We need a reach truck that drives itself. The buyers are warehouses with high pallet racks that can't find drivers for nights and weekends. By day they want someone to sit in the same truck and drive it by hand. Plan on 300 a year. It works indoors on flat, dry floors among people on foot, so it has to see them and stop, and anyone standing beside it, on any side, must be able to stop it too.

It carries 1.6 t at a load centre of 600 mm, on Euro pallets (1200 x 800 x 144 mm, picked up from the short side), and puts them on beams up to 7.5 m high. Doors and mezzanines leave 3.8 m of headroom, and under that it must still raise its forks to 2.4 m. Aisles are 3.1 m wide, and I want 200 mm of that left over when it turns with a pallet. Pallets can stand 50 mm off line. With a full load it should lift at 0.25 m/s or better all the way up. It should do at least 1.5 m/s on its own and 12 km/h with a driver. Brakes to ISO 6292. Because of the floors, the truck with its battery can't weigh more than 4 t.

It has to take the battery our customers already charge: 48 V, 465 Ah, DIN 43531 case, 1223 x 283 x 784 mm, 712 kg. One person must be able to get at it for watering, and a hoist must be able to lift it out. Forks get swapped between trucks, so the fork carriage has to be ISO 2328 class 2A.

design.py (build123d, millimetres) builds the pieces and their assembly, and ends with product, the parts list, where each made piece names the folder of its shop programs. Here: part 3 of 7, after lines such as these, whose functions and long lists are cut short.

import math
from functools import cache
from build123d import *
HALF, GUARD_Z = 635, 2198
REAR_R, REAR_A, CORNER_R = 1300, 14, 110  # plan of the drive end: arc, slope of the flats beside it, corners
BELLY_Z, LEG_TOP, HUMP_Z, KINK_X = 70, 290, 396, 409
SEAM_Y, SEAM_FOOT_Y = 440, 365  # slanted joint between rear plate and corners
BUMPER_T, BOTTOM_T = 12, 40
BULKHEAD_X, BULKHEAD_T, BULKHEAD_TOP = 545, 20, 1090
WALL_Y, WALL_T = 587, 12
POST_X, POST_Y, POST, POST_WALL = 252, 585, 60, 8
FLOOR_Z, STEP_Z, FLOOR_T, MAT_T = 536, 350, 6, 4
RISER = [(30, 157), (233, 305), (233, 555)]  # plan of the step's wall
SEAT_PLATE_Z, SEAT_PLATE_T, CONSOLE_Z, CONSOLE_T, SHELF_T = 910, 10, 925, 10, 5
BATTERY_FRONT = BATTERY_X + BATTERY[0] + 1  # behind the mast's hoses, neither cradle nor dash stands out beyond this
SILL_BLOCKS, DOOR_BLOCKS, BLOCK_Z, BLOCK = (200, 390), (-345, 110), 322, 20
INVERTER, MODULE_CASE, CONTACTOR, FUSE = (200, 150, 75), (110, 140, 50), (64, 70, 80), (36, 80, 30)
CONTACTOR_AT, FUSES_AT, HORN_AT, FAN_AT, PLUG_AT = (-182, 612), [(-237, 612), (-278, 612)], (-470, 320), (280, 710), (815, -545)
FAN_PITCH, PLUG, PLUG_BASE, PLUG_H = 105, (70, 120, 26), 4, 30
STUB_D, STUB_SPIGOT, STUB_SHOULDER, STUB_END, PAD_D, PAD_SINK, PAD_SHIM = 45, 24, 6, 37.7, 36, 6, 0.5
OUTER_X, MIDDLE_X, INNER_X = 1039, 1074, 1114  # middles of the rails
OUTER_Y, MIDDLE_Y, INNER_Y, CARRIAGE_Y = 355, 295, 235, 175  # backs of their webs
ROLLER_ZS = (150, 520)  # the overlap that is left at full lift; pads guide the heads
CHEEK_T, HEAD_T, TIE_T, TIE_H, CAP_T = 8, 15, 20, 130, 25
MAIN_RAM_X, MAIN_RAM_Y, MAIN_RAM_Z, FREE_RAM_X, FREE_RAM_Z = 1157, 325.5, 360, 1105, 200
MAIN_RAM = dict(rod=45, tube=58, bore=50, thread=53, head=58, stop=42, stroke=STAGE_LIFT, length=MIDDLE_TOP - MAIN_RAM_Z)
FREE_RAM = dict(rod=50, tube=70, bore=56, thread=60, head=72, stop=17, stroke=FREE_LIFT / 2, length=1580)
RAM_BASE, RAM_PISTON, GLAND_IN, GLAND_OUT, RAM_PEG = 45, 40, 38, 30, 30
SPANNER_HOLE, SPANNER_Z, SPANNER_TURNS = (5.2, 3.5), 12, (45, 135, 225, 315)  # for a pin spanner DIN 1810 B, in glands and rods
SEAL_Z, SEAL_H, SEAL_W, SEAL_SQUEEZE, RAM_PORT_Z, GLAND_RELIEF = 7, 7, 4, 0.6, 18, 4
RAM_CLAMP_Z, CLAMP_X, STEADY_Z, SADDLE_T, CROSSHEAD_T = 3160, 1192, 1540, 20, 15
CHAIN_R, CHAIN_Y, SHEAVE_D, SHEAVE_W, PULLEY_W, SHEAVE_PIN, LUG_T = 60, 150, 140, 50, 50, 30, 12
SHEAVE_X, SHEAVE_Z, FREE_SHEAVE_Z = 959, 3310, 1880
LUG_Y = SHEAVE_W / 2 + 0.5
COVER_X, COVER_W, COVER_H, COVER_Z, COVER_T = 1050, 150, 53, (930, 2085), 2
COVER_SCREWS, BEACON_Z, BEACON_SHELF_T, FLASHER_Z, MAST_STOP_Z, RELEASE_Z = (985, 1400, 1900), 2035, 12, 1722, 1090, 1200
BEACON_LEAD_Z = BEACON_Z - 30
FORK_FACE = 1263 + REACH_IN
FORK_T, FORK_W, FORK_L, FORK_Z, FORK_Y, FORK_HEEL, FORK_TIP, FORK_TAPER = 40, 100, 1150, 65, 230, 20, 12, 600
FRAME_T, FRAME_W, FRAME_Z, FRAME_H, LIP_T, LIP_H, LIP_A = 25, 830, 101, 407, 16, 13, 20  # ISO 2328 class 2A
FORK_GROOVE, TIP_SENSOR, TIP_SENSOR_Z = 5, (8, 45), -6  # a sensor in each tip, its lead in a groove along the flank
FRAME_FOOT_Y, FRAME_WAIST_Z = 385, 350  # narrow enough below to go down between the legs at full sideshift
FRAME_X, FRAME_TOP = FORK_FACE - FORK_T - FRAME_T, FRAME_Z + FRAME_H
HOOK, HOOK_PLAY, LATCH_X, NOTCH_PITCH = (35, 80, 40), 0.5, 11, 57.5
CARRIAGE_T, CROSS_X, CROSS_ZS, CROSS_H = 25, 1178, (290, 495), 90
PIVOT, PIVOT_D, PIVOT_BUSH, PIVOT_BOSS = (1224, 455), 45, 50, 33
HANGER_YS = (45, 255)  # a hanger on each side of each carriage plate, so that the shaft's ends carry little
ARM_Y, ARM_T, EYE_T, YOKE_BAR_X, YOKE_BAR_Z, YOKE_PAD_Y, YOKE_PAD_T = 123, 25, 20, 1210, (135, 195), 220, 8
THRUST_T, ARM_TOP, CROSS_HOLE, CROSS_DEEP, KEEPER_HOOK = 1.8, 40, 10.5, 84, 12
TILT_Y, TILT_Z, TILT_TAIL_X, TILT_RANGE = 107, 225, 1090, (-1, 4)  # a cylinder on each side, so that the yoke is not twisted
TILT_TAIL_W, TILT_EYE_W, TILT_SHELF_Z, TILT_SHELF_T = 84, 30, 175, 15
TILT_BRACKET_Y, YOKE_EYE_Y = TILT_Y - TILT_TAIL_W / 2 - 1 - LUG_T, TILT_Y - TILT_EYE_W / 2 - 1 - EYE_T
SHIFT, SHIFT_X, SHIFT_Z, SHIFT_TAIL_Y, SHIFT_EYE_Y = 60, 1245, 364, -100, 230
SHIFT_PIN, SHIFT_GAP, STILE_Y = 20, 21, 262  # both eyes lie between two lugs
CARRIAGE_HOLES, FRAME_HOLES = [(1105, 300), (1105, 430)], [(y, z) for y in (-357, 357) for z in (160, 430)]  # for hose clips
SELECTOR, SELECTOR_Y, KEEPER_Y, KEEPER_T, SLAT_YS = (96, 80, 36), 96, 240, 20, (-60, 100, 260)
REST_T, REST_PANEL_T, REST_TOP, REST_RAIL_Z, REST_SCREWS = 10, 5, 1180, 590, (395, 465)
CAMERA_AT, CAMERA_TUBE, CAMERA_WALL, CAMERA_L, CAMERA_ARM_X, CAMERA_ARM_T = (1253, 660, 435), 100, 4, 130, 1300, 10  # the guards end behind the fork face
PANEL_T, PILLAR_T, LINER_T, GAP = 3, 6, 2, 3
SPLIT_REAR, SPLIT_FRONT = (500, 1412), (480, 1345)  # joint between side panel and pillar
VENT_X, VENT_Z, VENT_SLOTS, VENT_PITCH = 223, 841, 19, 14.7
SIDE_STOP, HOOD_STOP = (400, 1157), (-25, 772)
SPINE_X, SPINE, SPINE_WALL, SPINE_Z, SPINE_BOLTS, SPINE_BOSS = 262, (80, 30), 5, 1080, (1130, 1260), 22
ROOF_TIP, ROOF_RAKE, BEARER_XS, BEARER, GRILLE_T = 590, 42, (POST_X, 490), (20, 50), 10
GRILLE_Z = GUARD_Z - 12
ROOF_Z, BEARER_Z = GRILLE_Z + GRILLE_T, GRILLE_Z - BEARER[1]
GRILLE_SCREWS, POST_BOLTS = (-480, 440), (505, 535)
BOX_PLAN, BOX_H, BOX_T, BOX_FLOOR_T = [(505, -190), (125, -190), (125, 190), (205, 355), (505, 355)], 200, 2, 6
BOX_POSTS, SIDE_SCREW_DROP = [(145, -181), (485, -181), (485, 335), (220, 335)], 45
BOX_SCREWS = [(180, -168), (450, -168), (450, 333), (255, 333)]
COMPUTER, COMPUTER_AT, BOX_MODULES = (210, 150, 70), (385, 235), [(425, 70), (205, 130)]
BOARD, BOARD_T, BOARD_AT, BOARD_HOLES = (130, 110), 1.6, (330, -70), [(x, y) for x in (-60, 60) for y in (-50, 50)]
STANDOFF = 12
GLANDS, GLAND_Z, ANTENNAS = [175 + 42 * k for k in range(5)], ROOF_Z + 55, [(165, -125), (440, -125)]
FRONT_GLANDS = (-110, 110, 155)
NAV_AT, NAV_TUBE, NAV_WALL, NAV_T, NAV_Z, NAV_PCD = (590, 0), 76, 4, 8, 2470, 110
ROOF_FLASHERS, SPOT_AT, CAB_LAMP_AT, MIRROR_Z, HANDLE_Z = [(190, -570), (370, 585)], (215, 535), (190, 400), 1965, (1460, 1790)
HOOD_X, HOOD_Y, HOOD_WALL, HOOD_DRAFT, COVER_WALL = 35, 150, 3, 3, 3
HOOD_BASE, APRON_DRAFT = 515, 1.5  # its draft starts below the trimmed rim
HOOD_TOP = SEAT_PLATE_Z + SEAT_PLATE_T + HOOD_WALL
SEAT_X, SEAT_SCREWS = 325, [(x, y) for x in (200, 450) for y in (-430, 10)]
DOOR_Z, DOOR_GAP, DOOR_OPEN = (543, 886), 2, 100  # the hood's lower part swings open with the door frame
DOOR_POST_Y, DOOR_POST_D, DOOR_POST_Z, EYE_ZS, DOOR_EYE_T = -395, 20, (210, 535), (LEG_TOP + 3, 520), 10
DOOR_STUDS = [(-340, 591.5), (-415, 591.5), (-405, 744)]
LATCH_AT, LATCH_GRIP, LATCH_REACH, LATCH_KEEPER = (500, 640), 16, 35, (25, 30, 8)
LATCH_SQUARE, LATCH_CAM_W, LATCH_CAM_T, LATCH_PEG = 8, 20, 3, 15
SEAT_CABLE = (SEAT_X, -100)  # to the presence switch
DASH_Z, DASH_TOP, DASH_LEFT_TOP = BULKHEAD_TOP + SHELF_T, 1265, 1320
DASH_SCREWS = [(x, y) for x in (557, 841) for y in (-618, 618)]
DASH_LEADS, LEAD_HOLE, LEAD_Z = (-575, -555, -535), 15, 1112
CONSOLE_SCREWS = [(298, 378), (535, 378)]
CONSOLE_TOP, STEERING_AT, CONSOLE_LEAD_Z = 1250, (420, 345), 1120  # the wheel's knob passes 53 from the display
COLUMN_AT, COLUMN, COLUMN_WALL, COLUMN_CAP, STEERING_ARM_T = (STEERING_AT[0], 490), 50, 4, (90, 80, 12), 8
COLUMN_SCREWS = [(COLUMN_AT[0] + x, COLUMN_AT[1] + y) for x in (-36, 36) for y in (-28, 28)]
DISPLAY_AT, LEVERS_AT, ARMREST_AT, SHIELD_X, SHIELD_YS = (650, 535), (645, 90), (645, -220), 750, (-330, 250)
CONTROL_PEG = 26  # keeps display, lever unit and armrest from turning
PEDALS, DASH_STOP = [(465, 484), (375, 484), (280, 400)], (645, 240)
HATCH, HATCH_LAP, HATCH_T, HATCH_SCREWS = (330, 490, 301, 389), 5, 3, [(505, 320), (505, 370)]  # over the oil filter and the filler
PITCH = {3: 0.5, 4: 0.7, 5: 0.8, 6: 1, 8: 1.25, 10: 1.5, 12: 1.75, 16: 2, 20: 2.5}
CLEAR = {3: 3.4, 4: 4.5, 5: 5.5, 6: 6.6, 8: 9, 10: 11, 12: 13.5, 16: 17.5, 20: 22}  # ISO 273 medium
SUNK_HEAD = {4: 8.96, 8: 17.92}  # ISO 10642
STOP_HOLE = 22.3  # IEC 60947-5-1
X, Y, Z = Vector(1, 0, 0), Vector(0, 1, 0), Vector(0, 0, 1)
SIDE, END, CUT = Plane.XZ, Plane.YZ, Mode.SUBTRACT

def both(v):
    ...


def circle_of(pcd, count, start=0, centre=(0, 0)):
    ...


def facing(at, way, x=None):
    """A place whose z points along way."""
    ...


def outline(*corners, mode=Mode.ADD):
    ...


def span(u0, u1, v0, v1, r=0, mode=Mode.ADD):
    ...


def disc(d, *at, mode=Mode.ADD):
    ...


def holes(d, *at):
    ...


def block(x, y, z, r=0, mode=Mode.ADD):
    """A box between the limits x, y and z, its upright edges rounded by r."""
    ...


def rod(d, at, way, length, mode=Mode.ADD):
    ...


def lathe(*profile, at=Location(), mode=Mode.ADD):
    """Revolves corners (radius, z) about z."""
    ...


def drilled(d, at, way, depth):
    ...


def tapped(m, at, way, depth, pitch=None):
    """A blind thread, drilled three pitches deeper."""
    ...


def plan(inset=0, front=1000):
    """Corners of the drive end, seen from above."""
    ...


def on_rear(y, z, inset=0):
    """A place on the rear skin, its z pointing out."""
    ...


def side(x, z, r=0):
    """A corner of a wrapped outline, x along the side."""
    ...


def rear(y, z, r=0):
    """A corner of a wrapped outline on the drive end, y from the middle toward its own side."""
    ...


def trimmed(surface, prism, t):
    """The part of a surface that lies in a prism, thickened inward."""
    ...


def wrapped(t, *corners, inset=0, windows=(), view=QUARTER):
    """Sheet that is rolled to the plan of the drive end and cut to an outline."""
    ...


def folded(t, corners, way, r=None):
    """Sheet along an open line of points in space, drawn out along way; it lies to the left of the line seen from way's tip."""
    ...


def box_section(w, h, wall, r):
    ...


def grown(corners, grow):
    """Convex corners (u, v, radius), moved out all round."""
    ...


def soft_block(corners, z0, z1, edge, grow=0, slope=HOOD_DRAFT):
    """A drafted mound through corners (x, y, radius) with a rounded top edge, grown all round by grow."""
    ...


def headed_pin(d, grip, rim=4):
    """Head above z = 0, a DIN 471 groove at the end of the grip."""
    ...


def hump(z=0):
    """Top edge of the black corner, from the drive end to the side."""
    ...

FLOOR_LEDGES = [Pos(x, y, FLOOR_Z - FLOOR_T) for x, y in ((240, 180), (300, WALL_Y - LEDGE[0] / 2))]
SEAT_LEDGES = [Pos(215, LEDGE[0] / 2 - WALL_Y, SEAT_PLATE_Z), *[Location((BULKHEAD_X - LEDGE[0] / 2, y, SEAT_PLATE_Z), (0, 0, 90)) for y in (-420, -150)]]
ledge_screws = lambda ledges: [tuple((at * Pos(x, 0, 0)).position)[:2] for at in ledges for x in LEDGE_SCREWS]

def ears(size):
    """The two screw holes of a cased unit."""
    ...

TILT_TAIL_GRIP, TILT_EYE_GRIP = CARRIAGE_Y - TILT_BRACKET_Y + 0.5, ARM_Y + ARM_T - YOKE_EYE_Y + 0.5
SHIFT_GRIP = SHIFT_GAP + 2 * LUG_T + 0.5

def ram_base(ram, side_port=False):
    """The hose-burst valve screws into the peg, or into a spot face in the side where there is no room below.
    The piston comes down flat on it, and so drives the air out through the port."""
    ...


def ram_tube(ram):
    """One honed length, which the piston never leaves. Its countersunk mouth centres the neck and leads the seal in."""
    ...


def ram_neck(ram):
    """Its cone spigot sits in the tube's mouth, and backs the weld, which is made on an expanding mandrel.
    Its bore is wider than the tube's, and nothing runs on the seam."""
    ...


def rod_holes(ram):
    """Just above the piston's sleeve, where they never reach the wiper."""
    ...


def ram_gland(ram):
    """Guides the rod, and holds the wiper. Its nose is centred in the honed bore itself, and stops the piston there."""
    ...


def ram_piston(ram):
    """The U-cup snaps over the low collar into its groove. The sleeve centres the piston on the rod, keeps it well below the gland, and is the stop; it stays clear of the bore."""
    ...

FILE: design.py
def piston_seal(ram):
    """U-cup, drawn free: its lips open toward the oil below, and the outer one is squeezed into the bore."""
    inner, outer = ram["bore"] / 2 - SEAL_W, ram["bore"] / 2 + SEAL_SQUEEZE
    with BuildPart() as cup:
        lathe((inner, SEAL_H), (outer - 0.8, SEAL_H), (outer, 1.5), (outer - 0.5, 0), (outer - 1.7, 0), (inner + SEAL_W / 2, SEAL_H / 2), (inner + 1.2, 0), (inner, 0))
    return cup.part


def ram_rod(ram):
    length = ram["length"] - RAM_BASE - RAM_PISTON
    with BuildPart() as bar:
        rod(ram["rod"], (0, 0, 0), Z, length)
        tapped(12, (0, 0, 0), Z, 28)
        tapped(12, (0, 0, length), -Z, 28)
        for at, way in rod_holes(ram):
            drilled(SPANNER_HOLE[0], at, way, SPANNER_HOLE[1])
    return bar.part


def make_main_ram_base():
    return ram_base(MAIN_RAM)


def make_main_ram_tube():
    return ram_tube(MAIN_RAM)


def make_main_ram_neck():
    return ram_neck(MAIN_RAM)


def make_main_ram_gland():
    return ram_gland(MAIN_RAM)


def make_main_ram_piston():
    return ram_piston(MAIN_RAM)


def make_main_ram_rod():
    return ram_rod(MAIN_RAM)


def make_free_ram_base():
    return ram_base(FREE_RAM, side_port=True)


def make_free_ram_tube():
    return ram_tube(FREE_RAM)


def make_free_ram_neck():
    return ram_neck(FREE_RAM)


def make_free_ram_gland():
    return ram_gland(FREE_RAM)


def make_free_ram_piston():
    return ram_piston(FREE_RAM)


def make_free_ram_rod():
    return ram_rod(FREE_RAM)


FREE_ROD_TOP = FREE_RAM_Z + FREE_RAM["length"]


def make_crosshead():
    with BuildPart() as plate:
        with BuildSketch():
            span(-35, 35, -LUG_Y, LUG_Y)
            holes(CLEAR[12], (0, 0))
        extrude(amount=CROSSHEAD_T)
    return plate.part


def make_crosshead_cheek():
    rise = FREE_SHEAVE_Z - FREE_ROD_TOP
    with BuildPart() as plate:
        with BuildSketch(SIDE):
            outline((-42, 0, 5), (42, 0, 5), (42, rise + 42, 40), (-42, rise + 42, 40))
            holes(SHEAVE_PIN + 0.3, (0, rise))
        extrude(amount=-LUG_T)
    return plate.part


# ---- Lamps on the mast's sides; the cover's z points outward, its y up
def make_lamp_cover():
    w, (z0, z1) = COVER_W / 2, COVER_Z
    with BuildPart() as sheet:
        add(folded(COVER_T, [(w, z1, 0), (w, z1, COVER_H), (-w, z1, COVER_H), (-w, z1, 0)], Y * (z0 - z1)))
        with BuildSketch(Plane.XY.offset(COVER_H)):
            disc(CLEAR[6], *[(0, z) for z in COVER_SCREWS])
            disc(STOP_HOLE, (0, MAST_STOP_Z), (0, RELEASE_Z))
            disc(CLEAR[8], (0, FLASHER_Z))
            disc(12.2, (0, BEACON_LEAD_Z))
        extrude(amount=-COVER_T, mode=CUT)
    return sheet.part


def make_beacon_shelf():
    with BuildPart() as plate:
        with BuildSketch():
            outline((-52, 0), (52, 0), (52, 92, 30), (-52, 92, 30))
            holes(8, (0, 46))
        extrude(amount=-BEACON_SHELF_T)
    return plate.part


@cache
def dome(d, h):
    with BuildPart() as lens:
        lathe((0, 0), (d / 2, 0), (d / 2 - 3, h, d / 2 - 6), (0, h))
    return lens.part


@cache
def flasher(wide, high):
    """Amber lamp, 110 long, held by a stud; a screw at each end holds its lens."""
    faces = [((0, 0, high), Z)] if high < wide else [((0, s * wide / 2, high / 2), s * Y) for s in both(1)]
    with BuildPart() as lamp:
        with BuildSketch():
            RectangleRounded(110, wide, 16)
        extrude(amount=high)
        fillet(lamp.edges().group_by(Axis.Z)[-1], 10)
        rod(8, (0, 0, 0), -Z, 10)
        for middle, out in faces:
            for x in both(42):
                rod(13, Vector(middle) + X * x, -out, 7, mode=CUT)
                rod(8, Vector(middle) + X * x - out * 7, out, 3)
    return lamp.part


# ================================================================ Fork carriage, drawn lowered
def make_carriage_plate():
    x, z = PIVOT
    with BuildPart() as plate:
        with BuildSketch(SIDE):
            outline((1068, 105, 20), (1170, 105, 20), (CROSS_X + TIE_T, 280), (CROSS_X + TIE_T, z - 70), (x + 22, z - 24), (x + 22, z + 24), (CROSS_X + TIE_T, z + 70), (CROSS_X + TIE_T, 585), (1068, 585, 30))
            disc(2 * PIVOT_BOSS, PIVOT)
            holes(STUB_SPIGOT, *[(INNER_X, v) for v in ROLLER_ZS])
            holes(PIVOT_BUSH, PIVOT)
            holes(CLEAR[6], *CARRIAGE_HOLES)
            holes(25, (TILT_TAIL_X, TILT_Z))
        extrude(amount=-CARRIAGE_T)
    return plate.part


def make_carriage_cross():
    with BuildPart() as plate:
        with BuildSketch(END.offset(CROSS_X)):
            span(CARRIAGE_T - CARRIAGE_Y, CARRIAGE_Y - CARRIAGE_T, 0, CROSS_H)
            holes(5, *[(SELECTOR_Y, CROSS_H / 2 + v) for _, v in ears(SELECTOR)])
            span(-30, 30, CAP_T, CAP_T + 30, 10, mode=CUT)  # room for the chain anchor's upper nut and its spanner
        extrude(amount=TIE_T)
    return plate.part


def make_anchor_lug():
    with BuildPart() as plate:
        with BuildSketch(Plane.XY.offset(CROSS_ZS[0])):
            outline((CROSS_X, -40), (CROSS_X, 40), (1144, 26, 12), (1144, -26, 12))
            holes(CLEAR[16], (FREE_RAM_X + CHAIN_R, 0))
        extrude(amount=CAP_T)
    return plate.part


def make_tilt_shelf():
    """Carries a tilt bracket from the carriage plate beside it."""
    with BuildPart() as plate:
        with BuildSketch():
            span(1068, 1170, TILT_BRACKET_Y - 6, CARRIAGE_Y - CARRIAGE_T)
        extrude(amount=TILT_SHELF_T / 2, both=True)
    return plate.part


def make_tilt_bracket():
    foot = TILT_SHELF_Z + TILT_SHELF_T
    with BuildPart() as plate:
        with BuildSketch(SIDE):
            outline((1068, foot), (1165, foot), (1112, TILT_Z + 28, 20), (1068, TILT_Z + 28, 20))
            holes(25, (TILT_TAIL_X, TILT_Z))
        extrude(amount=-LUG_T)
    return plate.part


def make_tilt_tail_pin():
    return headed_pin(25, TILT_TAIL_GRIP)


def make_tilt_eye_pin():
    return headed_pin(25, TILT_EYE_GRIP)


def make_pivot_shaft():
    """The yoke tilts with it, and the fork frame slides along it."""
    half = HANGER_YS[-1] + SHIFT + 25
    with BuildPart() as shaft:
        rod(PIVOT_D, (0, -half, 0), Y, 2 * half)
        rod(CROSS_HOLE, (0, -ARM_Y - ARM_T / 2, PIVOT_D / 2), -Z, PIVOT_D, mode=CUT)  # a bolt goes right through; one only, so that the shaft carries no torque
    return shaft.part


def make_yoke_arm():
    """Its waist lets the sideshift rod pass."""
    (x, z), top = PIVOT, YOKE_BAR_Z[1]
    with BuildPart() as plate:
        with BuildSketch(SIDE):
            outline((YOKE_BAR_X, 155), (YOKE_BAR_X, top), (x + 30, top), (x + 30, 290, 60), (x + 9, SHIFT_Z - 14, 30), (x + 9, SHIFT_Z + 14, 30), (x + 31, 420, 30), (x + 31, z + ARM_TOP, 14),
                    (x - 31, z + ARM_TOP, 14), (x - 31, 415, 30), (x - 22, 390, 30), (x - 22, 285), (x - 27, 265), (x - 27, 155, 10))
            holes(PIVOT_D + 0.3, PIVOT)
            holes(25, (x, TILT_Z))
        extrude(amount=-ARM_T)
        rod(CROSS_HOLE, (x, ARM_T / 2, z), Z, ARM_TOP, mode=CUT)
        tapped(10, (x, ARM_T / 2, z + ARM_TOP), -Z, CROSS_DEEP)
    return plate.part


PAD_SCREWS, PAD_HEADS, GREASE_WAY = both(30), (11, 5), 5.5


def make_yoke_bar():
    front = FRAME_X - YOKE_PAD_T
    with BuildPart() as bar:
        block((YOKE_BAR_X, front), both(KEEPER_Y + KEEPER_T / 2 + SHIFT), YOKE_BAR_Z)
        for y in both(YOKE_PAD_Y):
            for d in PAD_SCREWS:
                tapped(5, (front, y + d, sum(YOKE_BAR_Z) / 2), -X, 12)
            rod(6 - PITCH[6], (YOKE_BAR_X, y, sum(YOKE_BAR_Z) / 2), X, front - YOKE_BAR_X, mode=CUT)  # grease, from a nipple to the pad's face
            rod(6, (YOKE_BAR_X, y, sum(YOKE_BAR_Z) / 2), X, 10, mode=CUT)
    return bar.part


def make_yoke_pad():
    with BuildPart() as pad:
        with BuildSketch():
            RectangleRounded(100, 44, 5)
            holes(CLEAR[5], *[(x, 0) for x in PAD_SCREWS])
            holes(GREASE_WAY, (0, 0))
        extrude(amount=-YOKE_PAD_T)
        for x in PAD_SCREWS:
            rod(PAD_HEADS[0], (x, 0, 0), -Z, PAD_HEADS[1], mode=CUT)
    return pad.part


def make_yoke_eye():
    x, top = PIVOT[0], YOKE_BAR_Z[1]
    with BuildPart() as plate:
        with BuildSketch(SIDE):
            outline((YOKE_BAR_X, 155), (YOKE_BAR_X, top), (x + 30, top), (x + 30, TILT_Z + 30, 24), (x - 27, TILT_Z + 30, 24), (x - 27, 155, 10))
            holes(25, (x, TILT_Z))
        extrude(amount=-EYE_T)
    return plate.part


def make_shift_lug():
    """One above and one below the cylinder's tail; its strip takes half of the push to the other yoke arm."""
    back, front, side_ = PIVOT[0] - 22, SHIFT_X + 22, SHIFT_TAIL_Y + 21
    with BuildPart() as plate:
        with BuildSketch():
            outline((back, -ARM_Y), (front, -ARM_Y, 6), (front, side_, 20), (back + LUG_T, side_, 3), (back + LUG_T, ARM_Y), (back, ARM_Y))
            holes(SHIFT_PIN, (SHIFT_X, SHIFT_TAIL_Y))
        extrude(amount=LUG_T)
    return plate.part


def make_frame_lug():
    """One above and one below the rod's eye, on the edge and the back of the frame's left stile."""
    back, near = SHIFT_X - 22, SHIFT_EYE_Y - 20
    with BuildPart() as plate:
        with BuildSketch():
            outline((back, near, 18), (FRAME_X + 12, near, 18), (FRAME_X + FRAME_T - 4, STILE_Y), (FRAME_X, STILE_Y), (FRAME_X, STILE_Y + 50), (FRAME_X - 10, STILE_Y + 50), (back, STILE_Y - 5, 30))
            holes(SHIFT_PIN, (SHIFT_X, SHIFT_EYE_Y))
        extrude(amount=LUG_T)
    return plate.part


def make_shift_pin():
    return headed_pin(SHIFT_PIN, SHIFT_GRIP, 2)


LOAD_SENSOR, LOAD_SENSOR_Z = (56, 100, 28), FORK_Z + 22  # it looks at the middle of a Euro pallet's deck, which stands 44 above the blades
SENSOR_GUARD, SENSOR_WALL, SENSOR_LEAD = (80, 120, FORK_T - 6), 5, (-35, 10)  # it ends behind the shanks, which stop the load
LIP_ROOT = LIP_T + LIP_H * math.tan(math.radians(LIP_A))


def fork_frame_blank():
    half = FRAME_W / 2
    with BuildPart() as frame:
        with BuildSketch(END.offset(FRAME_X)):
            edge = [(FRAME_FOOT_Y, FRAME_Z), (FRAME_FOOT_Y, FRAME_WAIST_Z, 10), (half, FRAME_WAIST_Z + 15, 10), (half, FRAME_TOP)]
            outline(*edge, *[(-c[0], *c[1:]) for c in edge[::-1]])
            outline((-330, 200, 25), (330, 200, 25), (330, 285, 25), (STILE_Y, 325, 15), (STILE_Y, 405, 12), (-330, 405, 25), mode=CUT)
            for k in range(-6, 7):
                span(k * NOTCH_PITCH - 8, k * NOTCH_PITCH + 8, FRAME_TOP - LIP_H, FRAME_TOP + 1, mode=CUT)  # for the forks' latch pins
            holes(CLEAR[6], *FRAME_HOLES)
        extrude(amount=FRAME_T)
    return frame.part


def make_fork_frame():
    half = FRAME_W / 2
    with BuildPart() as frame:
        add(fork_frame_blank())
        with BuildSketch(SIDE):
            for z, root in ((FRAME_Z, FRAME_Z + LIP_H), (FRAME_TOP, FRAME_TOP - LIP_H)):
                outline((FRAME_X, z), (FRAME_X + FRAME_T - LIP_T, z), (FRAME_X + FRAME_T - LIP_ROOT, root), (FRAME_X, root))
        extrude(amount=half, both=True, mode=CUT)
        for s in both(1):
            for z in REST_SCREWS:
                tapped(10, (FRAME_X + FRAME_T / 2, s * half, z), -s * Y, 20)
    return frame.part

def make_sensor_guard():
    w, l, h = SENSOR_GUARD
    with BuildPart() as tube:
        with BuildSketch():
            box_section(w, l, SENSOR_WALL, 2 * SENSOR_WALL)
        extrude(amount=h)
        rod(8, (-w / 2, *SENSOR_LEAD), X, SENSOR_WALL, mode=CUT)
    return tube.part


def make_sensor_plate():
    """Hangs under the fork frame, flush with its face"""
    w, l, _ = SENSOR_GUARD
    with BuildPart() as plate:
        with BuildSketch(END.offset(FRAME_X + FRAME_T)):
            outline((-l / 2, FRAME_Z), (-l / 2, LOAD_SENSOR_Z - w / 2, 2 * SENSOR_WALL), (l / 2, LOAD_SENSOR_Z - w / 2, 2 * SENSOR_WALL), (l / 2, FRAME_Z))
            holes(5, *[(v, LOAD_SENSOR_Z) for _, v in ears(LOAD_SENSOR)])
        extrude(amount=-LUG_T)
    return plate.part


def make_hanger():
    x, z = PIVOT
    with BuildPart() as plate:
        with BuildSketch(SIDE):
            outline((FRAME_X, z - 36), (FRAME_X, z + 36), (x - 32, z + 36, 33), (x - 32, z - 36, 33))
            holes(PIVOT_BUSH, PIVOT)
        extrude(amount=CARRIAGE_T / 2, both=True)
    return plate.part


def make_keeper():
    low, back = YOKE_BAR_Z[0] - 1, YOKE_BAR_X - 0.7
    with BuildPart() as plate:
        with BuildSketch(SIDE):
            outline((FRAME_X, low), (back, low), (back, low + 1 + KEEPER_HOOK), (back - 12, low + 1 + KEEPER_HOOK, 4), (back - 12, low - 16, 10), (FRAME_X - 8, low - 16), (FRAME_X, low - 9))
        extrude(amount=KEEPER_T / 2, both=True)
    return plate.part


FORK_TOP = FRAME_TOP + HOOK[2] - LIP_H + 1


LATCH_TOP = (-FORK_T - LATCH_X, 0, FORK_TOP - FORK_Z)


def make_fork():
    """Forged, with an upset heel and ISO 2328 class 2A hooks; the inner corner of the heel is the origin."""
    (deep, wide, high), grip = HOOK, LIP_H - 1
    groove = -FORK_T - LIP_T - HOOK_PLAY
    with BuildPart() as fork:
        with BuildSketch(SIDE):
            outline((0, 0, FORK_HEEL), (0, FORK_TOP - FORK_Z, 10), (-FORK_T, FORK_TOP - FORK_Z), (-FORK_T, -FORK_T, FORK_T), (FORK_L - FORK_TAPER, -FORK_T), (FORK_L, -FORK_TIP), (FORK_L, 0))
        extrude(amount=FORK_W / 2, both=True)
        fillet(fork.edges().filter_by(Axis.Z).group_by(Axis.X)[-1], 35)
        with BuildSketch(SIDE):
            for z, s in ((FRAME_TOP - FORK_Z, 1), (FRAME_Z - HOOK_PLAY - FORK_Z, -1)):
                outline((-FORK_T, z), (-FORK_T, z + s * (high - grip)), (-FORK_T - deep, z + s * (high - grip)), (-FORK_T - deep, z - s * grip), (groove - grip * math.tan(math.radians(LIP_A)), z - s * grip), (groove, z))
        extrude(amount=wide / 2, both=True)
        rod(16, LATCH_TOP, -Z, high, mode=CUT)
        half, z = FORK_GROOVE / 2, TIP_SENSOR_Z
        with BuildSketch(SIDE.offset(-FORK_W / 2)):
            outline((FORK_L - 60, z - half), (FORK_L - 60, z + half), (half - FORK_T / 2, z + half, FORK_HEEL - half), (half - FORK_T / 2, FORK_TOP), (-half - FORK_T / 2, FORK_TOP), (-half - FORK_T / 2, z - half, FORK_HEEL + half))
        extrude(amount=FORK_GROOVE, mode=CUT)
        block((FORK_L - 95, FORK_L - 60), (-FORK_GROOVE, FORK_W / 2), (z - half, z + half), mode=CUT)
        rod(TIP_SENSOR[0], (FORK_L, 0, z), -X, 62, mode=CUT)
    return fork.part


def make_tip_sensor():
    d, length = TIP_SENSOR
    with BuildPart() as sensor:
        lathe((0, -length), (d / 2, -length), (d / 2, 0), (d / 2 - 1, 0), (d / 2 - 1, -0.5), (0, -0.5))
    return sensor.part


def make_latch_pin():
    with BuildPart() as plunger:
        top = FORK_TOP - FRAME_TOP
        lathe((0, -10), (6.5, -10), (7.5, -9), (7.5, 2), (8, 2), (8, top), (11, top), (11, top + 8), (4, top + 8), (4, top + 12), (14, top + 16), (14, top + 26), (0, top + 28))
    return plunger.part


# ---- Load backrest and cameras
REST_Y = FRAME_W / 2


def make_rest_side():
    with BuildPart() as plate:
        with BuildSketch(SIDE):
            outline((FRAME_X - 4, REST_SCREWS[0] - 40, 12), (FRAME_X + 35, REST_SCREWS[0] - 40, 12), (FORK_FACE, 440, 40), (FORK_FACE, REST_TOP, 8), (FORK_FACE - 45, REST_TOP, 8), (FRAME_X - 4, 560, 40))
            holes(CLEAR[10], *[(FRAME_X + FRAME_T / 2, z) for z in REST_SCREWS])
        extrude(amount=-REST_T)
    return plate.part


def make_rest_rail():
    with BuildPart() as bar:
        block((-35, 0), both(REST_Y), (0, REST_T))
    return bar.part


REST_CLEAR = REST_TOP - 8 - 2 * REST_T - REST_RAIL_Z


def make_rest_slat():
    with BuildPart() as bar:
        block((-25, 0), both(4), (0, REST_CLEAR))
    return bar.part


IO_AT = (-275, 760)


def make_rest_panel():
    x, z = FORK_FACE - REST_PANEL_T, REST_RAIL_Z + REST_T
    with BuildPart() as sheet:
        add(folded(REST_PANEL_T, [(x - 30, -REST_Y + 8, z), (x, -REST_Y + 8, z), (x, -135, z), (x - 30, -135, z)], Z * (REST_CLEAR - 25)))
        with BuildSketch(END.offset(x)):
            span(-330, -215, 1075, 1100, 12)  # hand hole
            disc(5, *[(IO_AT[0], IO_AT[1] + v) for _, v in ears(MODULE_CASE)])
        extrude(amount=-REST_PANEL_T, mode=CUT)
    return sheet.part


def make_camera_arm():
    """Reaches out from the backrest's side at y = 0."""
    tip, z = CAMERA_AT[1] - CAMERA_TUBE / 2 - REST_Y - REST_T, CAMERA_AT[2]
    with BuildPart() as plate:
        with BuildSketch(END):
            outline((0, z + 165), (tip, z + 75), (tip + 60, z + 66, 6), (tip + 60, z + CAMERA_TUBE / 2), (tip, z + CAMERA_TUBE / 2), (tip, z - 35), (tip - 25, z - 35, 8), (tip - 60, z + 35, 20), (0, z + 55))
            outline((14, z + 141, 4), (14, z + 68, 4), (58, z + 60, 4), (58, z + 117, 4), mode=CUT)
            outline((70, z + 110, 4), (70, z + 58, 4), (112, z + 50, 4), (112, z + 87, 4), mode=CUT)
            outline((124, z + 80, 3), (124, z + 40, 3), (tip - 14, z - 12, 3), (tip - 14, z + 66, 3), mode=CUT)
        extrude(amount=CAMERA_ARM_T / 2, both=True)
    return plate.part


def make_camera_guard():
    with BuildPart() as tube:
        with BuildSketch():
            box_section(CAMERA_TUBE, CAMERA_TUBE, CAMERA_WALL, 2 * CAMERA_WALL)
        extrude(amount=CAMERA_L / 2, both=True)
        for z in both(25):
            rod(CLEAR[6], (0, 0, z), -Y, CAMERA_TUBE, mode=CUT)
    return tube.part


def make_camera():
    floor = CAMERA_WALL - CAMERA_TUBE / 2
    with BuildPart() as camera:
        block(both(40), (floor, floor + 82), (-45, 55), 8)
        with Locations((0, floor + 41, 55)):
            Cylinder(11, 6)
            with PolarLocations(26, 8):
                Box(9, 9, 4)  # illuminators
        for z in both(25):
            rod(6, (0, floor, z), Y, 12, mode=CUT)
    return camera.part


# ================================================================ Panels and guard
def make_right_panel():
    (y, z), (x, low) = SPLIT_REAR, SPLIT_FRONT
    with BuildPart() as panel:
        wrapped(PANEL_T, *hump(GAP), side(864, LEG_TOP + GAP), side(850, 448), side(565, 453, 12), side(570, 915, 25), side(862, 1030, 10), side(878, 1080, 20), side(790, 1232, 90),
                side(665, 1268, 300), side(x, low), rear(y, z), rear(SEAM_Y, 900, 1500))
        with BuildSketch(SIDE.offset(HALF)):
            for k in range(VENT_SLOTS):
                end = VENT_X + 84 + 1.3 * k
                span(VENT_X + max(0, k - VENT_SLOTS + 3) * 32, end, VENT_Z - k * VENT_PITCH - 7, VENT_Z - k * VENT_PITCH, 3)
            disc(STOP_HOLE, SIDE_STOP)
        extrude(amount=-PANEL_T, mode=CUT)
    return panel.part


def left_edge(inset=0):
    """Entry edge of the left panel, from the top down."""
    return [rear(631, 1248 - inset, 90), rear(546, 1115, 350), rear(481, 753, 1500)]


def make_left_panel():
    with BuildPart() as panel:
        wrapped(PANEL_T, *hump(GAP), side(868, LEG_TOP + GAP), side(850, 908, 20), side(888, 990, 20), side(838, 1168, 50), side(677, 1212, 500), *left_edge())
        with BuildSketch(SIDE.offset(HALF)):
            for k, start in enumerate((263, 263, 263, 285, 315, 345)):
                span(start, 433, 455 - 17 * k, 463 - 17 * k, 3)
            disc(STOP_HOLE, SIDE_STOP)
        extrude(amount=-PANEL_T, mode=CUT)
    return mirror(panel.part, SIDE)


def make_left_liner():
    with BuildPart() as liner:
        wrapped(LINER_T, rear(462, 420), side(250, 420), side(250, 500), side(300, 500), side(300, 1225), rear(630, 1228, 70), rear(552, 1108, 350), rear(487, 753, 1500), inset=PANEL_T)
    return mirror(liner.part, SIDE)


def make_right_liner():
    with BuildPart() as liner:
        wrapped(LINER_T, rear(452, 930), side(215, 930), side(215, 1365), rear(505, 1395), inset=PANEL_T)
    return liner.part


def make_stop_bezel():
    with BuildPart() as plate:
        with BuildSketch():
            RectangleRounded(92, 92, 14)
            holes(STOP_HOLE, (0, 0))
        extrude(amount=-LINER_T)
    return plate.part


def make_panel_boss():
    h = HALF - PANEL_T - WALL_Y - WALL_T
    with BuildPart() as boss:
        lathe((4, 0), (9.5, 0), (10, 0.5), (10, h), (4, h))
    return boss.part


def make_door_frame():
    low, edge = LEG_TOP + GAP, SEAM_Y - GAP
    with BuildPart() as frame:
        wrapped(PANEL_T, (-edge, low), (135, low), (135, STEP_Z), (-215, 368, 70), (-335, 655, 900), (10 - edge, DOOR_Z[1]), (-edge, DOOR_Z[1]), view=END)
    return frame.part


def make_door_skirt():
    with BuildPart() as skirt:
        wrapped(LINER_T, (-360, 300), (135, 300), (135, STEP_Z + 5), (HOOD_Y, STEP_Z + 5), (HOOD_Y, DOOR_Z[0] - DOOR_GAP), (-360, DOOR_Z[0] - DOOR_GAP), inset=PANEL_T, view=END)
    return skirt.part


POST_INSET = BUMPER_T + DOOR_POST_D / 2
DOOR_HINGE = Location(on_rear(DOOR_POST_Y, 0, POST_INSET).position, (0, 0, REAR_A))  # x points into the truck


def make_door_post():
    with BuildPart() as bar:
        rod(DOOR_POST_D, (0, 0, 0), Z, DOOR_POST_Z[1] - DOOR_POST_Z[0])
    return bar.part


def make_door_eye():
    """With the door open, the lower eye's tail meets the block beside it."""
    corner, half = Vector(PANEL_T + LINER_T + BLOCK - POST_INSET, (DOOR_BLOCKS[0] - DOOR_POST_Y) / math.cos(math.radians(REAR_A)) - BLOCK / 2), 10
    tail = math.degrees(math.atan2(corner.Y, corner.X) - math.asin(half / corner.length)) - DOOR_OPEN
    with BuildPart() as plate:
        with BuildSketch():
            outline((PANEL_T - POST_INSET, -22), (18, -17, 14), (18, 17, 14), (PANEL_T - POST_INSET, 22))
            with Locations(Rot(0, 0, tail)):
                span(0, corner.length + 10, -half, half, 5)
            holes(DOOR_POST_D + 0.3, (0, 0))
        extrude(amount=DOOR_EYE_T)
    return plate.part


def door_stud(y, z):
    """Place of a stud on the door frame, square to the hood's apron; its z points into the truck."""
    return on_rear(y, z, PANEL_T + 0.1) * Rot(0, 180 + APRON_DRAFT, 0)


def stud_gap(z):
    return round((z - HOOD_BASE) * math.sin(math.radians(APRON_DRAFT)), 1)


def make_weld_stud():
    with BuildPart() as stud_:
        lathe((0, 0), (3.5, 0), (3.5, 0.8), (3, 0.8), (3, 20), (0, 20))
    return stud_.part


def door_latch():
    a = math.radians(HOOD_DRAFT)
    return facing((LATCH_AT[0], HOOD_Y - (LATCH_AT[1] - HOOD_BASE) * math.tan(a), LATCH_AT[1]), (0, math.cos(a), math.sin(a)), X)


def make_latch_housing():
    with BuildPart() as housing:
        lathe((6, 0.2 - LATCH_GRIP), (10, 0.2 - LATCH_GRIP), (10, 0), (18, 0), (17, 4), (6, 4))
        rod(3, (LATCH_PEG, 0, 0), -Z, 2.5)  # keeps it from turning
    return housing.part


def make_latch_knob():
    with BuildPart() as knob:
        lathe((0, -LATCH_GRIP), (5.95, -LATCH_GRIP), (5.95, 4.1), (11, 4.1), (11, 8), (0, 8))
        block(both(20), both(4), (8, 22), 3)
        block(both(LATCH_SQUARE / 2), both(LATCH_SQUARE / 2), (0.2 - LATCH_GRIP - LATCH_CAM_T, -LATCH_GRIP))
        rod(5, (0, 0, -LATCH_GRIP - LATCH_CAM_T), Z, 12, mode=CUT)
    return knob.part


def make_latch_cam():
    """It swings down behind the keeper, and its slant draws the door shut."""
    with BuildPart() as cam:
        with BuildSketch():
            span(-10, LATCH_REACH, -LATCH_CAM_W / 2, LATCH_CAM_W / 2, 5)
            Rectangle(LATCH_SQUARE + 0.1, LATCH_SQUARE + 0.1, mode=CUT)
        extrude(amount=-LATCH_CAM_T)
    return cam.part


def make_latch_keeper():
    with BuildPart() as bar:
        block((-LATCH_KEEPER[0], 0), both(LATCH_KEEPER[1] / 2), (0, LATCH_KEEPER[2]))
    return bar.part


def make_sill():
    low, edge = LEG_TOP + GAP, SEAM_Y - GAP
    with BuildPart() as sill:
        wrapped(PANEL_T, (138, low), (edge, low), (edge + 5, STEP_Z), (138, STEP_Z), view=END)
        for y in SILL_BLOCKS:
            add(on_rear(y, BLOCK_Z) * Solid.make_cylinder(CLEAR[6] / 2, 10, Plane.XY.offset(-8)), mode=CUT)
    return sill.part


WINDOW = [rear(578, 1947, 10), rear(627, 1940, 25), rear(627, 1750, 90), rear(578, 1665, 6)]
BAND_JOINT, BAND_Z = 250, 2100
raked = lambda z: ROOF_TIP - (GUARD_Z - z) * math.tan(math.radians(ROOF_RAKE))
PILLAR_FRONT = [(SPLIT_FRONT[0], SPLIT_FRONT[1] + GAP), (345, 2055)]


def make_pillar():
    with BuildPart() as pillar:
        wrapped(PILLAR_T, rear(SPLIT_REAR[0], SPLIT_REAR[1] + GAP), side(*PILLAR_FRONT[0]), side(*PILLAR_FRONT[1], 55), side(raked(2058), 2058), side(ROOF_TIP, GUARD_Z),
                rear(BAND_JOINT, GUARD_Z), rear(BAND_JOINT, BAND_Z), rear(545, 2045, 55), windows=[WINDOW])
    return pillar.part


def make_pillar_liner():
    with BuildPart() as liner:
        wrapped(LINER_T, rear(520, 1400), side(425, 1325), side(290, 2060), side(290, 2130), rear(555, 2130), inset=PILLAR_T + SPINE[1], windows=[WINDOW])
    return liner.part


def make_pillar_spine():
    with BuildPart() as tube:
        with BuildSketch():
            box_section(*SPINE, SPINE_WALL, SPINE_WALL + 2)
        extrude(amount=BEARER_Z - SPINE_Z)
        for z in SPINE_BOLTS:
            rod(SPINE_BOSS + 0.3, (-15, -SPINE[1] / 2, z - SPINE_Z), Y, SPINE[1], mode=CUT)
    return tube.part


def make_spine_boss():
    """Welded through both walls of the spine, so that its bolt has a full thread and does not crush the tube."""
    r = SPINE_BOSS / 2
    with BuildPart() as boss:
        lathe((6, 0), (r - 1.5, 0), (r, 1.5), (r, SPINE[1] - 1.5), (r - 1.5, SPINE[1]), (6, SPINE[1]))
    return boss.part


def make_roof_band():
    with BuildPart() as band:
        wrapped(PILLAR_T, rear(-BAND_JOINT, GUARD_Z), rear(-BAND_JOINT, BAND_Z), rear(150, 2112), side(raked(2108), 2108), side(ROOF_TIP, GUARD_Z))
    return mirror(band.part, SIDE)


BROW = [(0, -HALF + PILLAR_T), (92, -330), (92, 330), (0, HALF - PILLAR_T)]  # square to the rake


def make_roof_brow():
    a = math.radians(ROOF_RAKE)
    up, out, tip = Vector(math.sin(a), 0, math.cos(a)), Vector(math.cos(a), 0, -math.sin(a)), Vector(ROOF_TIP, 0, GUARD_Z)
    with BuildPart() as sheet:
        add(folded(PILLAR_T, [tip + out * u + Y * y - up * 300 for u, y in BROW], up * 600, 400))
        faces = [f for f in sheet.faces() if f.normal_at().dot(out) > 0.8]
    with BuildPart() as brow:
        trimmed(faces, Solid.make_box(1000, 1400, GUARD_Z - 4 - BAND_Z, Plane((0, -700, BAND_Z))), PILLAR_T)
    return brow.part


def roof_bearer(post=False):
    w, h = BEARER
    with BuildPart() as bar:
        block(both(w / 2), both(HALF - PILLAR_T), (0, h))
        for y in GRILLE_SCREWS:
            tapped(8, (0, y, h), -Z, 16)
        for y in POST_BOLTS * post:
            tapped(10, (0, y, 0), Z, 20)
    return bar.part


def make_rear_bearer():
    return roof_bearer(post=True)


def make_front_bearer():
    return roof_bearer()


def make_roof_grille():
    with BuildPart() as plate:
        with BuildSketch(Plane.XY.offset(GRILLE_Z)):
            outline(*plan(PILLAR_T + 2))
            outline((-10, -700), (540, -700), (680, -335, 350), (680, 335, 350), (540, 700), (-10, 700), mode=Mode.INTERSECT)
            for y in (-535, -425, -335, -245, 400, 490):
                span(275, 470, y - 30, y + 30, 15, mode=CUT)
            for y in (-425, -335, -245, -155, 155, 245, 335, 425):
                span(520, 610, y - 30, y + 30, 15, mode=CUT)
            span(255, 305, -650, -580, 8, mode=CUT)  # cables from the pillar
            holes(CLEAR[8], *[(x, y) for x in BEARER_XS for y in GRILLE_SCREWS])
            holes(8, *circle_of(NAV_PCD, 4, 45, NAV_AT), SPOT_AT, CAB_LAMP_AT, *ROOF_FLASHERS)
            holes(6, *BOX_SCREWS)
            holes(40, NAV_AT)
        extrude(amount=GRILLE_T)
    return plate.part


# ================================================================ Roof equipment
BOX_UNITS = [(COMPUTER, COMPUTER_AT), *[(MODULE_CASE, at) for at in BOX_MODULES]]
BOX_UNIT_SCREWS = [(x, y + v) for size, (x, y) in BOX_UNITS for _, v in ears(size)]
BOARD_SCREWS = [(BOARD_AT[0] + x, BOARD_AT[1] + y) for x, y in BOARD_HOLES]
BOX_FLOOR_Z, BOX_TOP = ROOF_Z + BOX_FLOOR_T, ROOF_Z + BOX_H


def box_outline():
    outline(BOX_PLAN[0], *[(*p, 3 * BOX_T) for p in BOX_PLAN[1:-1]], BOX_PLAN[-1])


def make_box_floor():
    with BuildPart() as plate:
        with BuildSketch(Plane.XY.offset(ROOF_Z)):
            box_outline()
            holes(CLEAR[6], *BOX_SCREWS)
            holes(5, *BOX_UNIT_SCREWS)
            holes(3, *BOARD_SCREWS)
        extrude(amount=BOX_FLOOR_T)
    return plate.part


def make_box_wall():
    with BuildPart() as sheet:
        add(folded(BOX_T, [(*p, BOX_FLOOR_Z) for p in BOX_PLAN[::-1]], Z * (BOX_TOP - BOX_FLOOR_Z), 2 * BOX_T))
        for x in GLANDS:
            rod(20.5, (x, BOX_PLAN[0][1], GLAND_Z), Y, BOX_T, mode=CUT)
        for x, _ in BOX_POSTS[:2]:
            rod(CLEAR[5], (x, BOX_PLAN[0][1], BOX_TOP - SIDE_SCREW_DROP), Y, BOX_T, mode=CUT)
    return sheet.part


def make_box_front():
    with BuildPart() as plate:
        with BuildSketch(END.offset(BOX_PLAN[0][0])):
            span(BOX_PLAN[0][1] + BOX_T, BOX_PLAN[-1][1] - BOX_T, BOX_FLOOR_Z, BOX_TOP)
            holes(20.5, *[(y, GLAND_Z) for y in FRONT_GLANDS])
        extrude(amount=-BOX_T)
    return plate.part


def make_box_post():
    h = BOX_TOP - BOX_FLOOR_Z
    with BuildPart() as bar:
        block(both(7), both(7), (0, h))
        tapped(6, (0, 0, h), -Z, 14)
        rod(5, (0, -7, h - SIDE_SCREW_DROP), Y, 14, mode=CUT)
    return bar.part


def make_box_lid():
    with BuildPart() as plate:
        with BuildSketch(Plane.XY.offset(BOX_TOP)):
            box_outline()
            holes(CLEAR[6], *BOX_POSTS)
            holes(CLEAR[8], *ANTENNAS)
        extrude(amount=BOX_T)
    return plate.part


def make_interface_board():
    with BuildPart() as board:
        with BuildSketch():
            Rectangle(*BOARD)
            holes(3.2, *BOARD_HOLES)
        extrude(amount=BOARD_T)
    return board.part


def make_standoff():
    with BuildPart() as pillar:
        with BuildSketch():
            RegularPolygon(2.75, 6, major_radius=False)
        extrude(amount=STANDOFF)
        rod(3, (0, 0, 0), -Z, 4.5)
        rod(3, (0, 0, STANDOFF), -Z, 7, mode=CUT)
    return pillar.part


def make_cable_gland():
    with BuildPart() as gland:
        lathe((6.6, -10), (10, -10), (10, 0), (13, 0), (13, 22), (9, 28), (6.6, 28))
        with BuildSketch(Plane.XY.offset(8)):
            RegularPolygon(13.5, 6, major_radius=False)
            holes(13.2, (0, 0))
        extrude(amount=11)
    return gland.part


def make_nav_foot():
    with BuildPart() as plate:
        with BuildSketch():
            RectangleRounded(108, 108, 12)
            holes(CLEAR[8], *circle_of(NAV_PCD, 4, 45))
            holes(40, (0, 0))
        extrude(amount=NAV_T)
    return plate.part


def make_nav_post():
    with BuildPart() as tube:
        with BuildSketch():
            Circle(NAV_TUBE / 2)
            holes(NAV_TUBE - 2 * NAV_WALL, (0, 0))
        extrude(amount=NAV_Z - ROOF_Z - NAV_T)
    return tube.part


NAV_SCREWS = circle_of(128, 4, 45)


def make_nav_plate():
    with BuildPart() as plate:
        with BuildSketch():
            RectangleRounded(150, 150, 30)
            holes(CLEAR[6], *NAV_SCREWS)
        extrude(amount=NAV_T)
    return plate.part


def make_nav_scanner():
    with BuildPart() as scanner:
        block(both(58), both(58), (0, 45), 12)
        add(soft_block([(x, y, 20) for x, y in ((-54, -54), (54, -54), (54, 54), (-54, 54))], 45, 88, 6, slope=10))
        for x, y in NAV_SCREWS:
            rod(6, (x, y, 0), Z, 14, mode=CUT)
    return scanner.part


def make_nav_optics():
    with BuildPart() as hood:
        lathe((0, 0), (36, 0), (40, 60), (43, 60), (43, 70, 3), (0, 72))
    return hood.part


def make_spot_lamp():
    """Shines at the floor behind the truck."""
    with BuildPart() as lamp:
        rod(8, (0, 0, 0), -Z, 9)
        lathe((0, 0), (18, 0), (18, 6), (9, 10), (9, 75), (0, 75))
        lathe((0, -45), (30, -45, 12), (48, -5, 20), (48, 38), (42, 38), (42, 33), (0, 33), at=facing((0, 0, 112), (-1, 0, -0.35)))
    return lamp.part


def make_mirror():
    """Half dome; its stalk points along z."""
    with BuildPart() as glass:
        add(Pos(0, 0, 95) * Solid.make_sphere(90).transform_geometry(Matrix([[1, 0, 0, 0], [0, 0.3, 0, 0], [0, 0, 1, 0], [0, 0, 0, 1]])))
        block((25, 200), both(50), (0, 230), mode=CUT)
        rod(18, (0, 0, 0), Z, 30)
        rod(8, (0, 0, 0), -Z, 8)
    return glass.part


# ================================================================ Cab
def hood_form(grow=0):
    """Inside of the motor hood; it runs past the trimmed edges."""
    x, y, low = HOOD_X + HOOD_WALL, HOOD_Y - HOOD_WALL, HOOD_BASE
    with BuildPart() as apron:  # the door's bulge, under a ledge that sweeps up to the right
        with BuildSketch(Plane.XY.offset(low)):
            outline(*plan(PANEL_T + HOOD_WALL - grow, 300))
            span(-20, 300, -590, y - 5 + grow, mode=Mode.INTERSECT)
        extrude(amount=400, dir=Z)
        fillet(apron.edges().filter_by(Axis.Z).group_by(Axis.Y)[-1].sort_by(Axis.X)[0], 22 + grow)
        draft(apron.faces().sort_by(Axis.Z)[1:-1], Plane.XY.offset(low), APRON_DRAFT)
        with BuildSketch(END.offset(-50)):
            shift = grow * math.tan(math.radians(30))
            outline((200, 656 + grow), (shift - 300, 656 + grow, 170 - grow), (shift - 430, 880 + grow, 20 + grow), (-700, 880 + grow), (-700, 1000), (200, 1000))
        extrude(amount=400, mode=CUT)
        ledge = [f for f in apron.faces() if f.normal_at().Z > 0.3]
        fillet([e for f in ledge for e in f.edges() if e.center().X < 290 and -589 < e.center().Y < y - 15 and abs((e % 0.5).X) < 0.95], 6 + grow)
    with BuildPart() as form:
        add(soft_block([(680, y, 60), (x, y, 85), (x, -130, 600), (x + 127, -670, 60), (680, -670, 60)], low, HOOD_TOP - HOOD_WALL, 22, grow))
        add(apron.part)
    return form.part


def hood_stop():
    a = math.radians(HOOD_DRAFT)
    return facing((HOOD_X + (HOOD_STOP[1] - HOOD_BASE) * math.tan(a), *HOOD_STOP), (-math.cos(a), 0, math.sin(a)), Y)


def hood_shell(z):
    """What lies between these heights of the one forming."""
    add(hood_form(HOOD_WALL))
    add(hood_form(), mode=CUT)
    block((-50, BULKHEAD_X - 2), (-525, 200), z, mode=Mode.INTERSECT)


def make_hood():
    """The top, which stays under the seat."""
    with BuildPart() as hood:
        hood_shell((DOOR_Z[1] + DOOR_GAP, 1000))
        for x, y in SEAT_SCREWS:
            rod(CLEAR[8], (x, y, HOOD_TOP), -Z, HOOD_WALL, mode=CUT)
        rod(22, (*SEAT_CABLE, HOOD_TOP), -Z, HOOD_WALL, mode=CUT)
    return hood.part


def make_hood_door():
    """Rear and side of the hood. Swung open, it bares the brake, the fuses and the lift valves' lowering knobs."""
    with BuildPart() as door:
        hood_shell(DOOR_Z)
        for at, d in ((hood_stop(), STOP_HOLE), (door_latch(), 20.5), (door_latch() * Pos(LATCH_PEG, 0, 0), 3.2), *[(door_stud(y, z) * Pos(0, 0, stud_gap(z) + 5), 7) for y, z in DOOR_STUDS]):
            add(at * Solid.make_cylinder(d / 2, 10, Plane.XY.offset(-8)), mode=CUT)
    return door.part


def make_seat_plate():
    with BuildPart() as plate:
        with BuildSketch(Plane.XY.offset(SEAT_PLATE_Z)):
            outline((BULKHEAD_X - 1, 100), (110, 100, 50), (110, -130, 300), (205, -500), (205, 1 - WALL_Y), (455, 1 - WALL_Y), (455, -530, 10), (BULKHEAD_X - 1, -530))
            for x, y in ledge_screws(SEAT_LEDGES):
                holes(CLEAR[8], (x, y))
            holes(8, *SEAT_SCREWS)
            holes(22, SEAT_CABLE)
            span(250, 395, -563, -530, 12, mode=CUT)  # roof cables
        extrude(amount=SEAT_PLATE_T)
        for x, y in ledge_screws(SEAT_LEDGES):
            lathe((0, 0), (SUNK_HEAD[8] / 2, 0), (0, -SUNK_HEAD[8] / 2), at=Pos(x, y, SEAT_PLATE_Z + SEAT_PLATE_T), mode=CUT)
    return plate.part


def make_floor_plate():
    with BuildPart() as plate:
        with BuildSketch(Plane.XY.offset(FLOOR_Z)):
            outline((BULKHEAD_X - 1, 128), (30, 128), RISER[0], (*RISER[1], 20), (RISER[2][0], RISER[2][1] - 2), (POST_X + POST / 2 + 2, RISER[2][1] - 2), (POST_X + POST / 2 + 2, WALL_Y - 1), (BULKHEAD_X - 1, WALL_Y - 1))
            span(440, 560, 100, 143, 8, mode=CUT)  # over the lowering knobs
            span(505, 560, 505, 560, 10, mode=CUT)  # harness to the console
            holes(CLEAR[8], *ledge_screws(FLOOR_LEDGES))
            holes(6, *[(x, y + v) for x, y in PEDALS for v in both(72)])
            holes(14, *PEDALS)
            span(*HATCH, 30, mode=CUT)
            holes(6, *HATCH_SCREWS)
        extrude(amount=-FLOOR_T)
    return plate.part


def make_floor_hatch():
    with BuildPart() as plate:
        with BuildSketch(Plane.XY.offset(FLOOR_Z)):
            span(HATCH[0] - HATCH_LAP, HATCH_SCREWS[0][0] + 12, HATCH[2] - HATCH_LAP, HATCH[3] + HATCH_LAP, 20)
            holes(CLEAR[6], *HATCH_SCREWS)
        extrude(amount=HATCH_T)
    return plate.part


def make_floor_mat():
    with BuildPart() as mat:
        with BuildSketch(Plane.XY.offset(FLOOR_Z)):
            outline((535, 205, 5), (120, 205, 5), (240, 292, 20), (535, 292, 5))
            with Locations((385, 248)), GridLocations(36, 0, 8, 1):
                SlotOverall(60, 8, rotation=90, mode=CUT)
        extrude(amount=MAT_T)
    return mat.part


@cache
def pedal():
    with BuildPart() as unit:
        block(both(36), both(82), (0, 4), 6)
        with BuildSketch(END):
            outline((-60, 4), (60, 4), (60, 25), (50, 30), (58, 62, 3), (52, 68, 3), (-60, 14, 3))
        extrude(amount=33, both=True)
        for y in both(72):
            rod(CLEAR[6], (0, y, 0), Z, 4, mode=CUT)
    return unit.part


def cushion(rows, plane):
    """Upholstery lofted through rows (along, width, from, to)."""
    with BuildPart() as pad:
        for along, width, low, high in rows:
            with BuildSketch(plane.offset(along)), Locations((0, (low + high) / 2)):
                RectangleRounded(width, high - low, 0.42 * (high - low))
        loft()
    return pad.part


def make_seat():
    """Faces +y; its slide rails stand on z = 0."""
    with BuildPart() as seat:
        for x in both(125):
            block((x - 13, x + 13), (-410, -10), (8, 30))
        add(soft_block([(x, y, 30) for x, y in ((-160, -405), (160, -405), (160, -15), (-160, -15))], 30, 85, 10))
        add(cushion([(-15, 330, 105, 150), (5, 385, 88, 168), (60, 410, 80, 175), (200, 415, 78, 160), (330, 400, 78, 155), (410, 380, 85, 165)], SIDE))
        add(cushion([(120, 370, -420, -340), (200, 410, -440, -320), (300, 415, -455, -330), (390, 390, -470, -365), (460, 300, -482, -392), (545, 270, -495, -420), (575, 220, -488, -440)], Plane.XY))
    return seat.part


def make_seat_rail():
    with BuildPart() as rail:
        block(both(15), (-445, 25), (0, 8))
        for _, y in SEAT_SCREWS[:2]:
            rod(CLEAR[8], (0, y, 0), Z, 8, mode=CUT)
    return rail.part


PLUG_SCREWS = [(PLUG_AT[0], PLUG_AT[1] + v) for _, v in ears(PLUG)]


def make_dash_plate():
    """Shuts the dash off from the battery and its gas."""
    with BuildPart() as plate:
        with BuildSketch(Plane.XY.offset(BULKHEAD_TOP)):
            span(BULKHEAD_X + 1, BATTERY_FRONT, -627, 627, 5)
            holes(5, *DASH_SCREWS, *PLUG_SCREWS)
        extrude(amount=SHELF_T)
    return plate.part


def dash_form(grow=0):
    low = DASH_Z - 20
    rim = lambda x0, x1, y0, y1, r: [(x0, y0, r), (x1, y0, r), (x1, y1, r), (x0, y1, r)]
    with BuildPart() as brow:  # falls toward the mast like the side panels
        with BuildSketch(SIDE):
            outline(*grown([(572, low, 0), (844, low, 0), (800, DASH_TOP - COVER_WALL, 70), (582, DASH_TOP - COVER_WALL, 25)], grow))
        extrude(amount=600, both=True)
        with BuildSketch(END):
            outline((-478 - grow, low), (572 + grow, low), (552 + grow, low + 300), (-458 - grow, low + 300))  # leaves the right shoulder to the battery plug
        extrude(amount=1000, mode=Mode.INTERSECT)
        fillet([e for e in brow.edges() if abs(e.center().Y) > 440 and e.center().Z > low + 1], 12 + grow)
    with BuildPart() as form:
        add(brow.part)
        add(soft_block(rim(568, 842, 470, 620, 55), low, DASH_TOP - 60, 45, grow, 6))
        add(soft_block(rim(565, 770, -618, -430, 60), low, 1352, 38, grow))
        add(soft_block(rim(565, 780, 400, 618, 60), low, DASH_LEFT_TOP - COVER_WALL, 38, grow))
    return form.part


def make_dash():
    with BuildPart() as dash:
        add(dash_form(COVER_WALL))
        block((BULKHEAD_X + 2, BATTERY_FRONT), both(627), (DASH_Z, DASH_Z + COVER_WALL))
        add(dash_form(), mode=CUT)
        block((0, 1000), both(700), (DASH_Z, 1500), mode=Mode.INTERSECT)
        for y in DASH_LEADS:  # battery leads and harness
            rod(LEAD_HOLE, (BULKHEAD_X, y, LEAD_Z), X, 50, mode=CUT)
        for y in DASH_LEADS[:2]:
            rod(LEAD_HOLE, (PLUG_AT[0], y, LEAD_Z), -X, 80, mode=CUT)
        rod(STOP_HOLE, (*DASH_STOP, DASH_TOP), -Z, COVER_WALL, mode=CUT)
        for x, y in DASH_SCREWS + PLUG_SCREWS:
            rod(CLEAR[5], (x, y, DASH_Z), Z, COVER_WALL, mode=CUT)
        for x, y in (LEVERS_AT, ARMREST_AT):
            rod(20.5, (x, y, DASH_TOP), -Z, COVER_WALL, mode=CUT)
            rod(CLEAR[6], (x + CONTROL_PEG, y, DASH_TOP), -Z, COVER_WALL, mode=CUT)
        rod(20.5, (*DISPLAY_AT, DASH_LEFT_TOP), -Z, COVER_WALL, mode=CUT)
        rod(CLEAR[6], (DISPLAY_AT[0] + CONTROL_PEG, DISPLAY_AT[1], DASH_LEFT_TOP), -Z, COVER_WALL, mode=CUT)
        for y in SHIELD_YS:
            rod(CLEAR[8], (SHIELD_X - 25, y, DASH_TOP), -Z, COVER_WALL, mode=CUT)
    return dash.part


CONSOLE_Y, CONSOLE_BASE = 392, CONSOLE_Z - 20


def console_lead():
    """Where the steering sensor's lead goes in."""
    a = math.radians(HOOD_DRAFT)
    return facing((STEERING_AT[0], CONSOLE_Y - COVER_WALL + (CONSOLE_LEAD_Z - CONSOLE_BASE) * math.tan(a), CONSOLE_LEAD_Z), (0, -math.cos(a), math.sin(a)), X)


def console_form(grow=0):
    low = CONSOLE_BASE
    with BuildPart() as form:
        add(soft_block([(298, CONSOLE_Y, 70), (535, CONSOLE_Y, 70), (535, 700, 70), (298, 700, 70)], low, CONSOLE_TOP - 50, 45, grow))
        add(soft_block([(304, 398, 90), (529, 398, 90), (529, 612, 70), (304, 612, 70)], low, CONSOLE_TOP - COVER_WALL, 30, grow))
    return form.part


def make_console():
    z = CONSOLE_Z + CONSOLE_T
    with BuildPart() as console:
        add(console_form(COVER_WALL))
        block((289, BULKHEAD_X - 1), (369, 700), (z, z + COVER_WALL))
        add(console_form(), mode=CUT)
        block((0, 1000), (0, HALF - 9), (z, 1500), mode=Mode.INTERSECT)
        for x, y in CONSOLE_SCREWS:
            rod(CLEAR[5], (x, y, z), Z, COVER_WALL, mode=CUT)
        for x, y in COLUMN_SCREWS:
            rod(12.5, (x, y, CONSOLE_TOP), -Z, COVER_WALL, mode=CUT)
        add(console_lead() * Solid.make_cylinder(7, 10, Plane.XY.offset(-8)), mode=CUT)
    return console.part


def make_steering_arm():
    """Carries the wheel from the column toward the driver, and holds the console down."""
    (x, y), w, end = STEERING_AT, COLUMN_CAP[0] / 2 + 5, COLUMN_AT[1] + COLUMN_CAP[1] / 2 + 2
    with BuildPart() as plate:
        with BuildSketch(Plane.XY.offset(CONSOLE_TOP)):
            outline((x - w, y - w, w - 1), (x + w, y - w, w - 1), (x + w, end, 12), (x - w, end, 12))
            holes(CLEAR[8], *COLUMN_SCREWS)
            holes(20.5, STEERING_AT)
        extrude(amount=STEERING_ARM_T)
    return plate.part

def make_steering_unit():
    with BuildPart() as unit:
        lathe((0, -14), (10, -14), (10, 0), (48, 0), (40, 22, 6), (10, 22), (10, 12), (0, 12))
    return unit.part
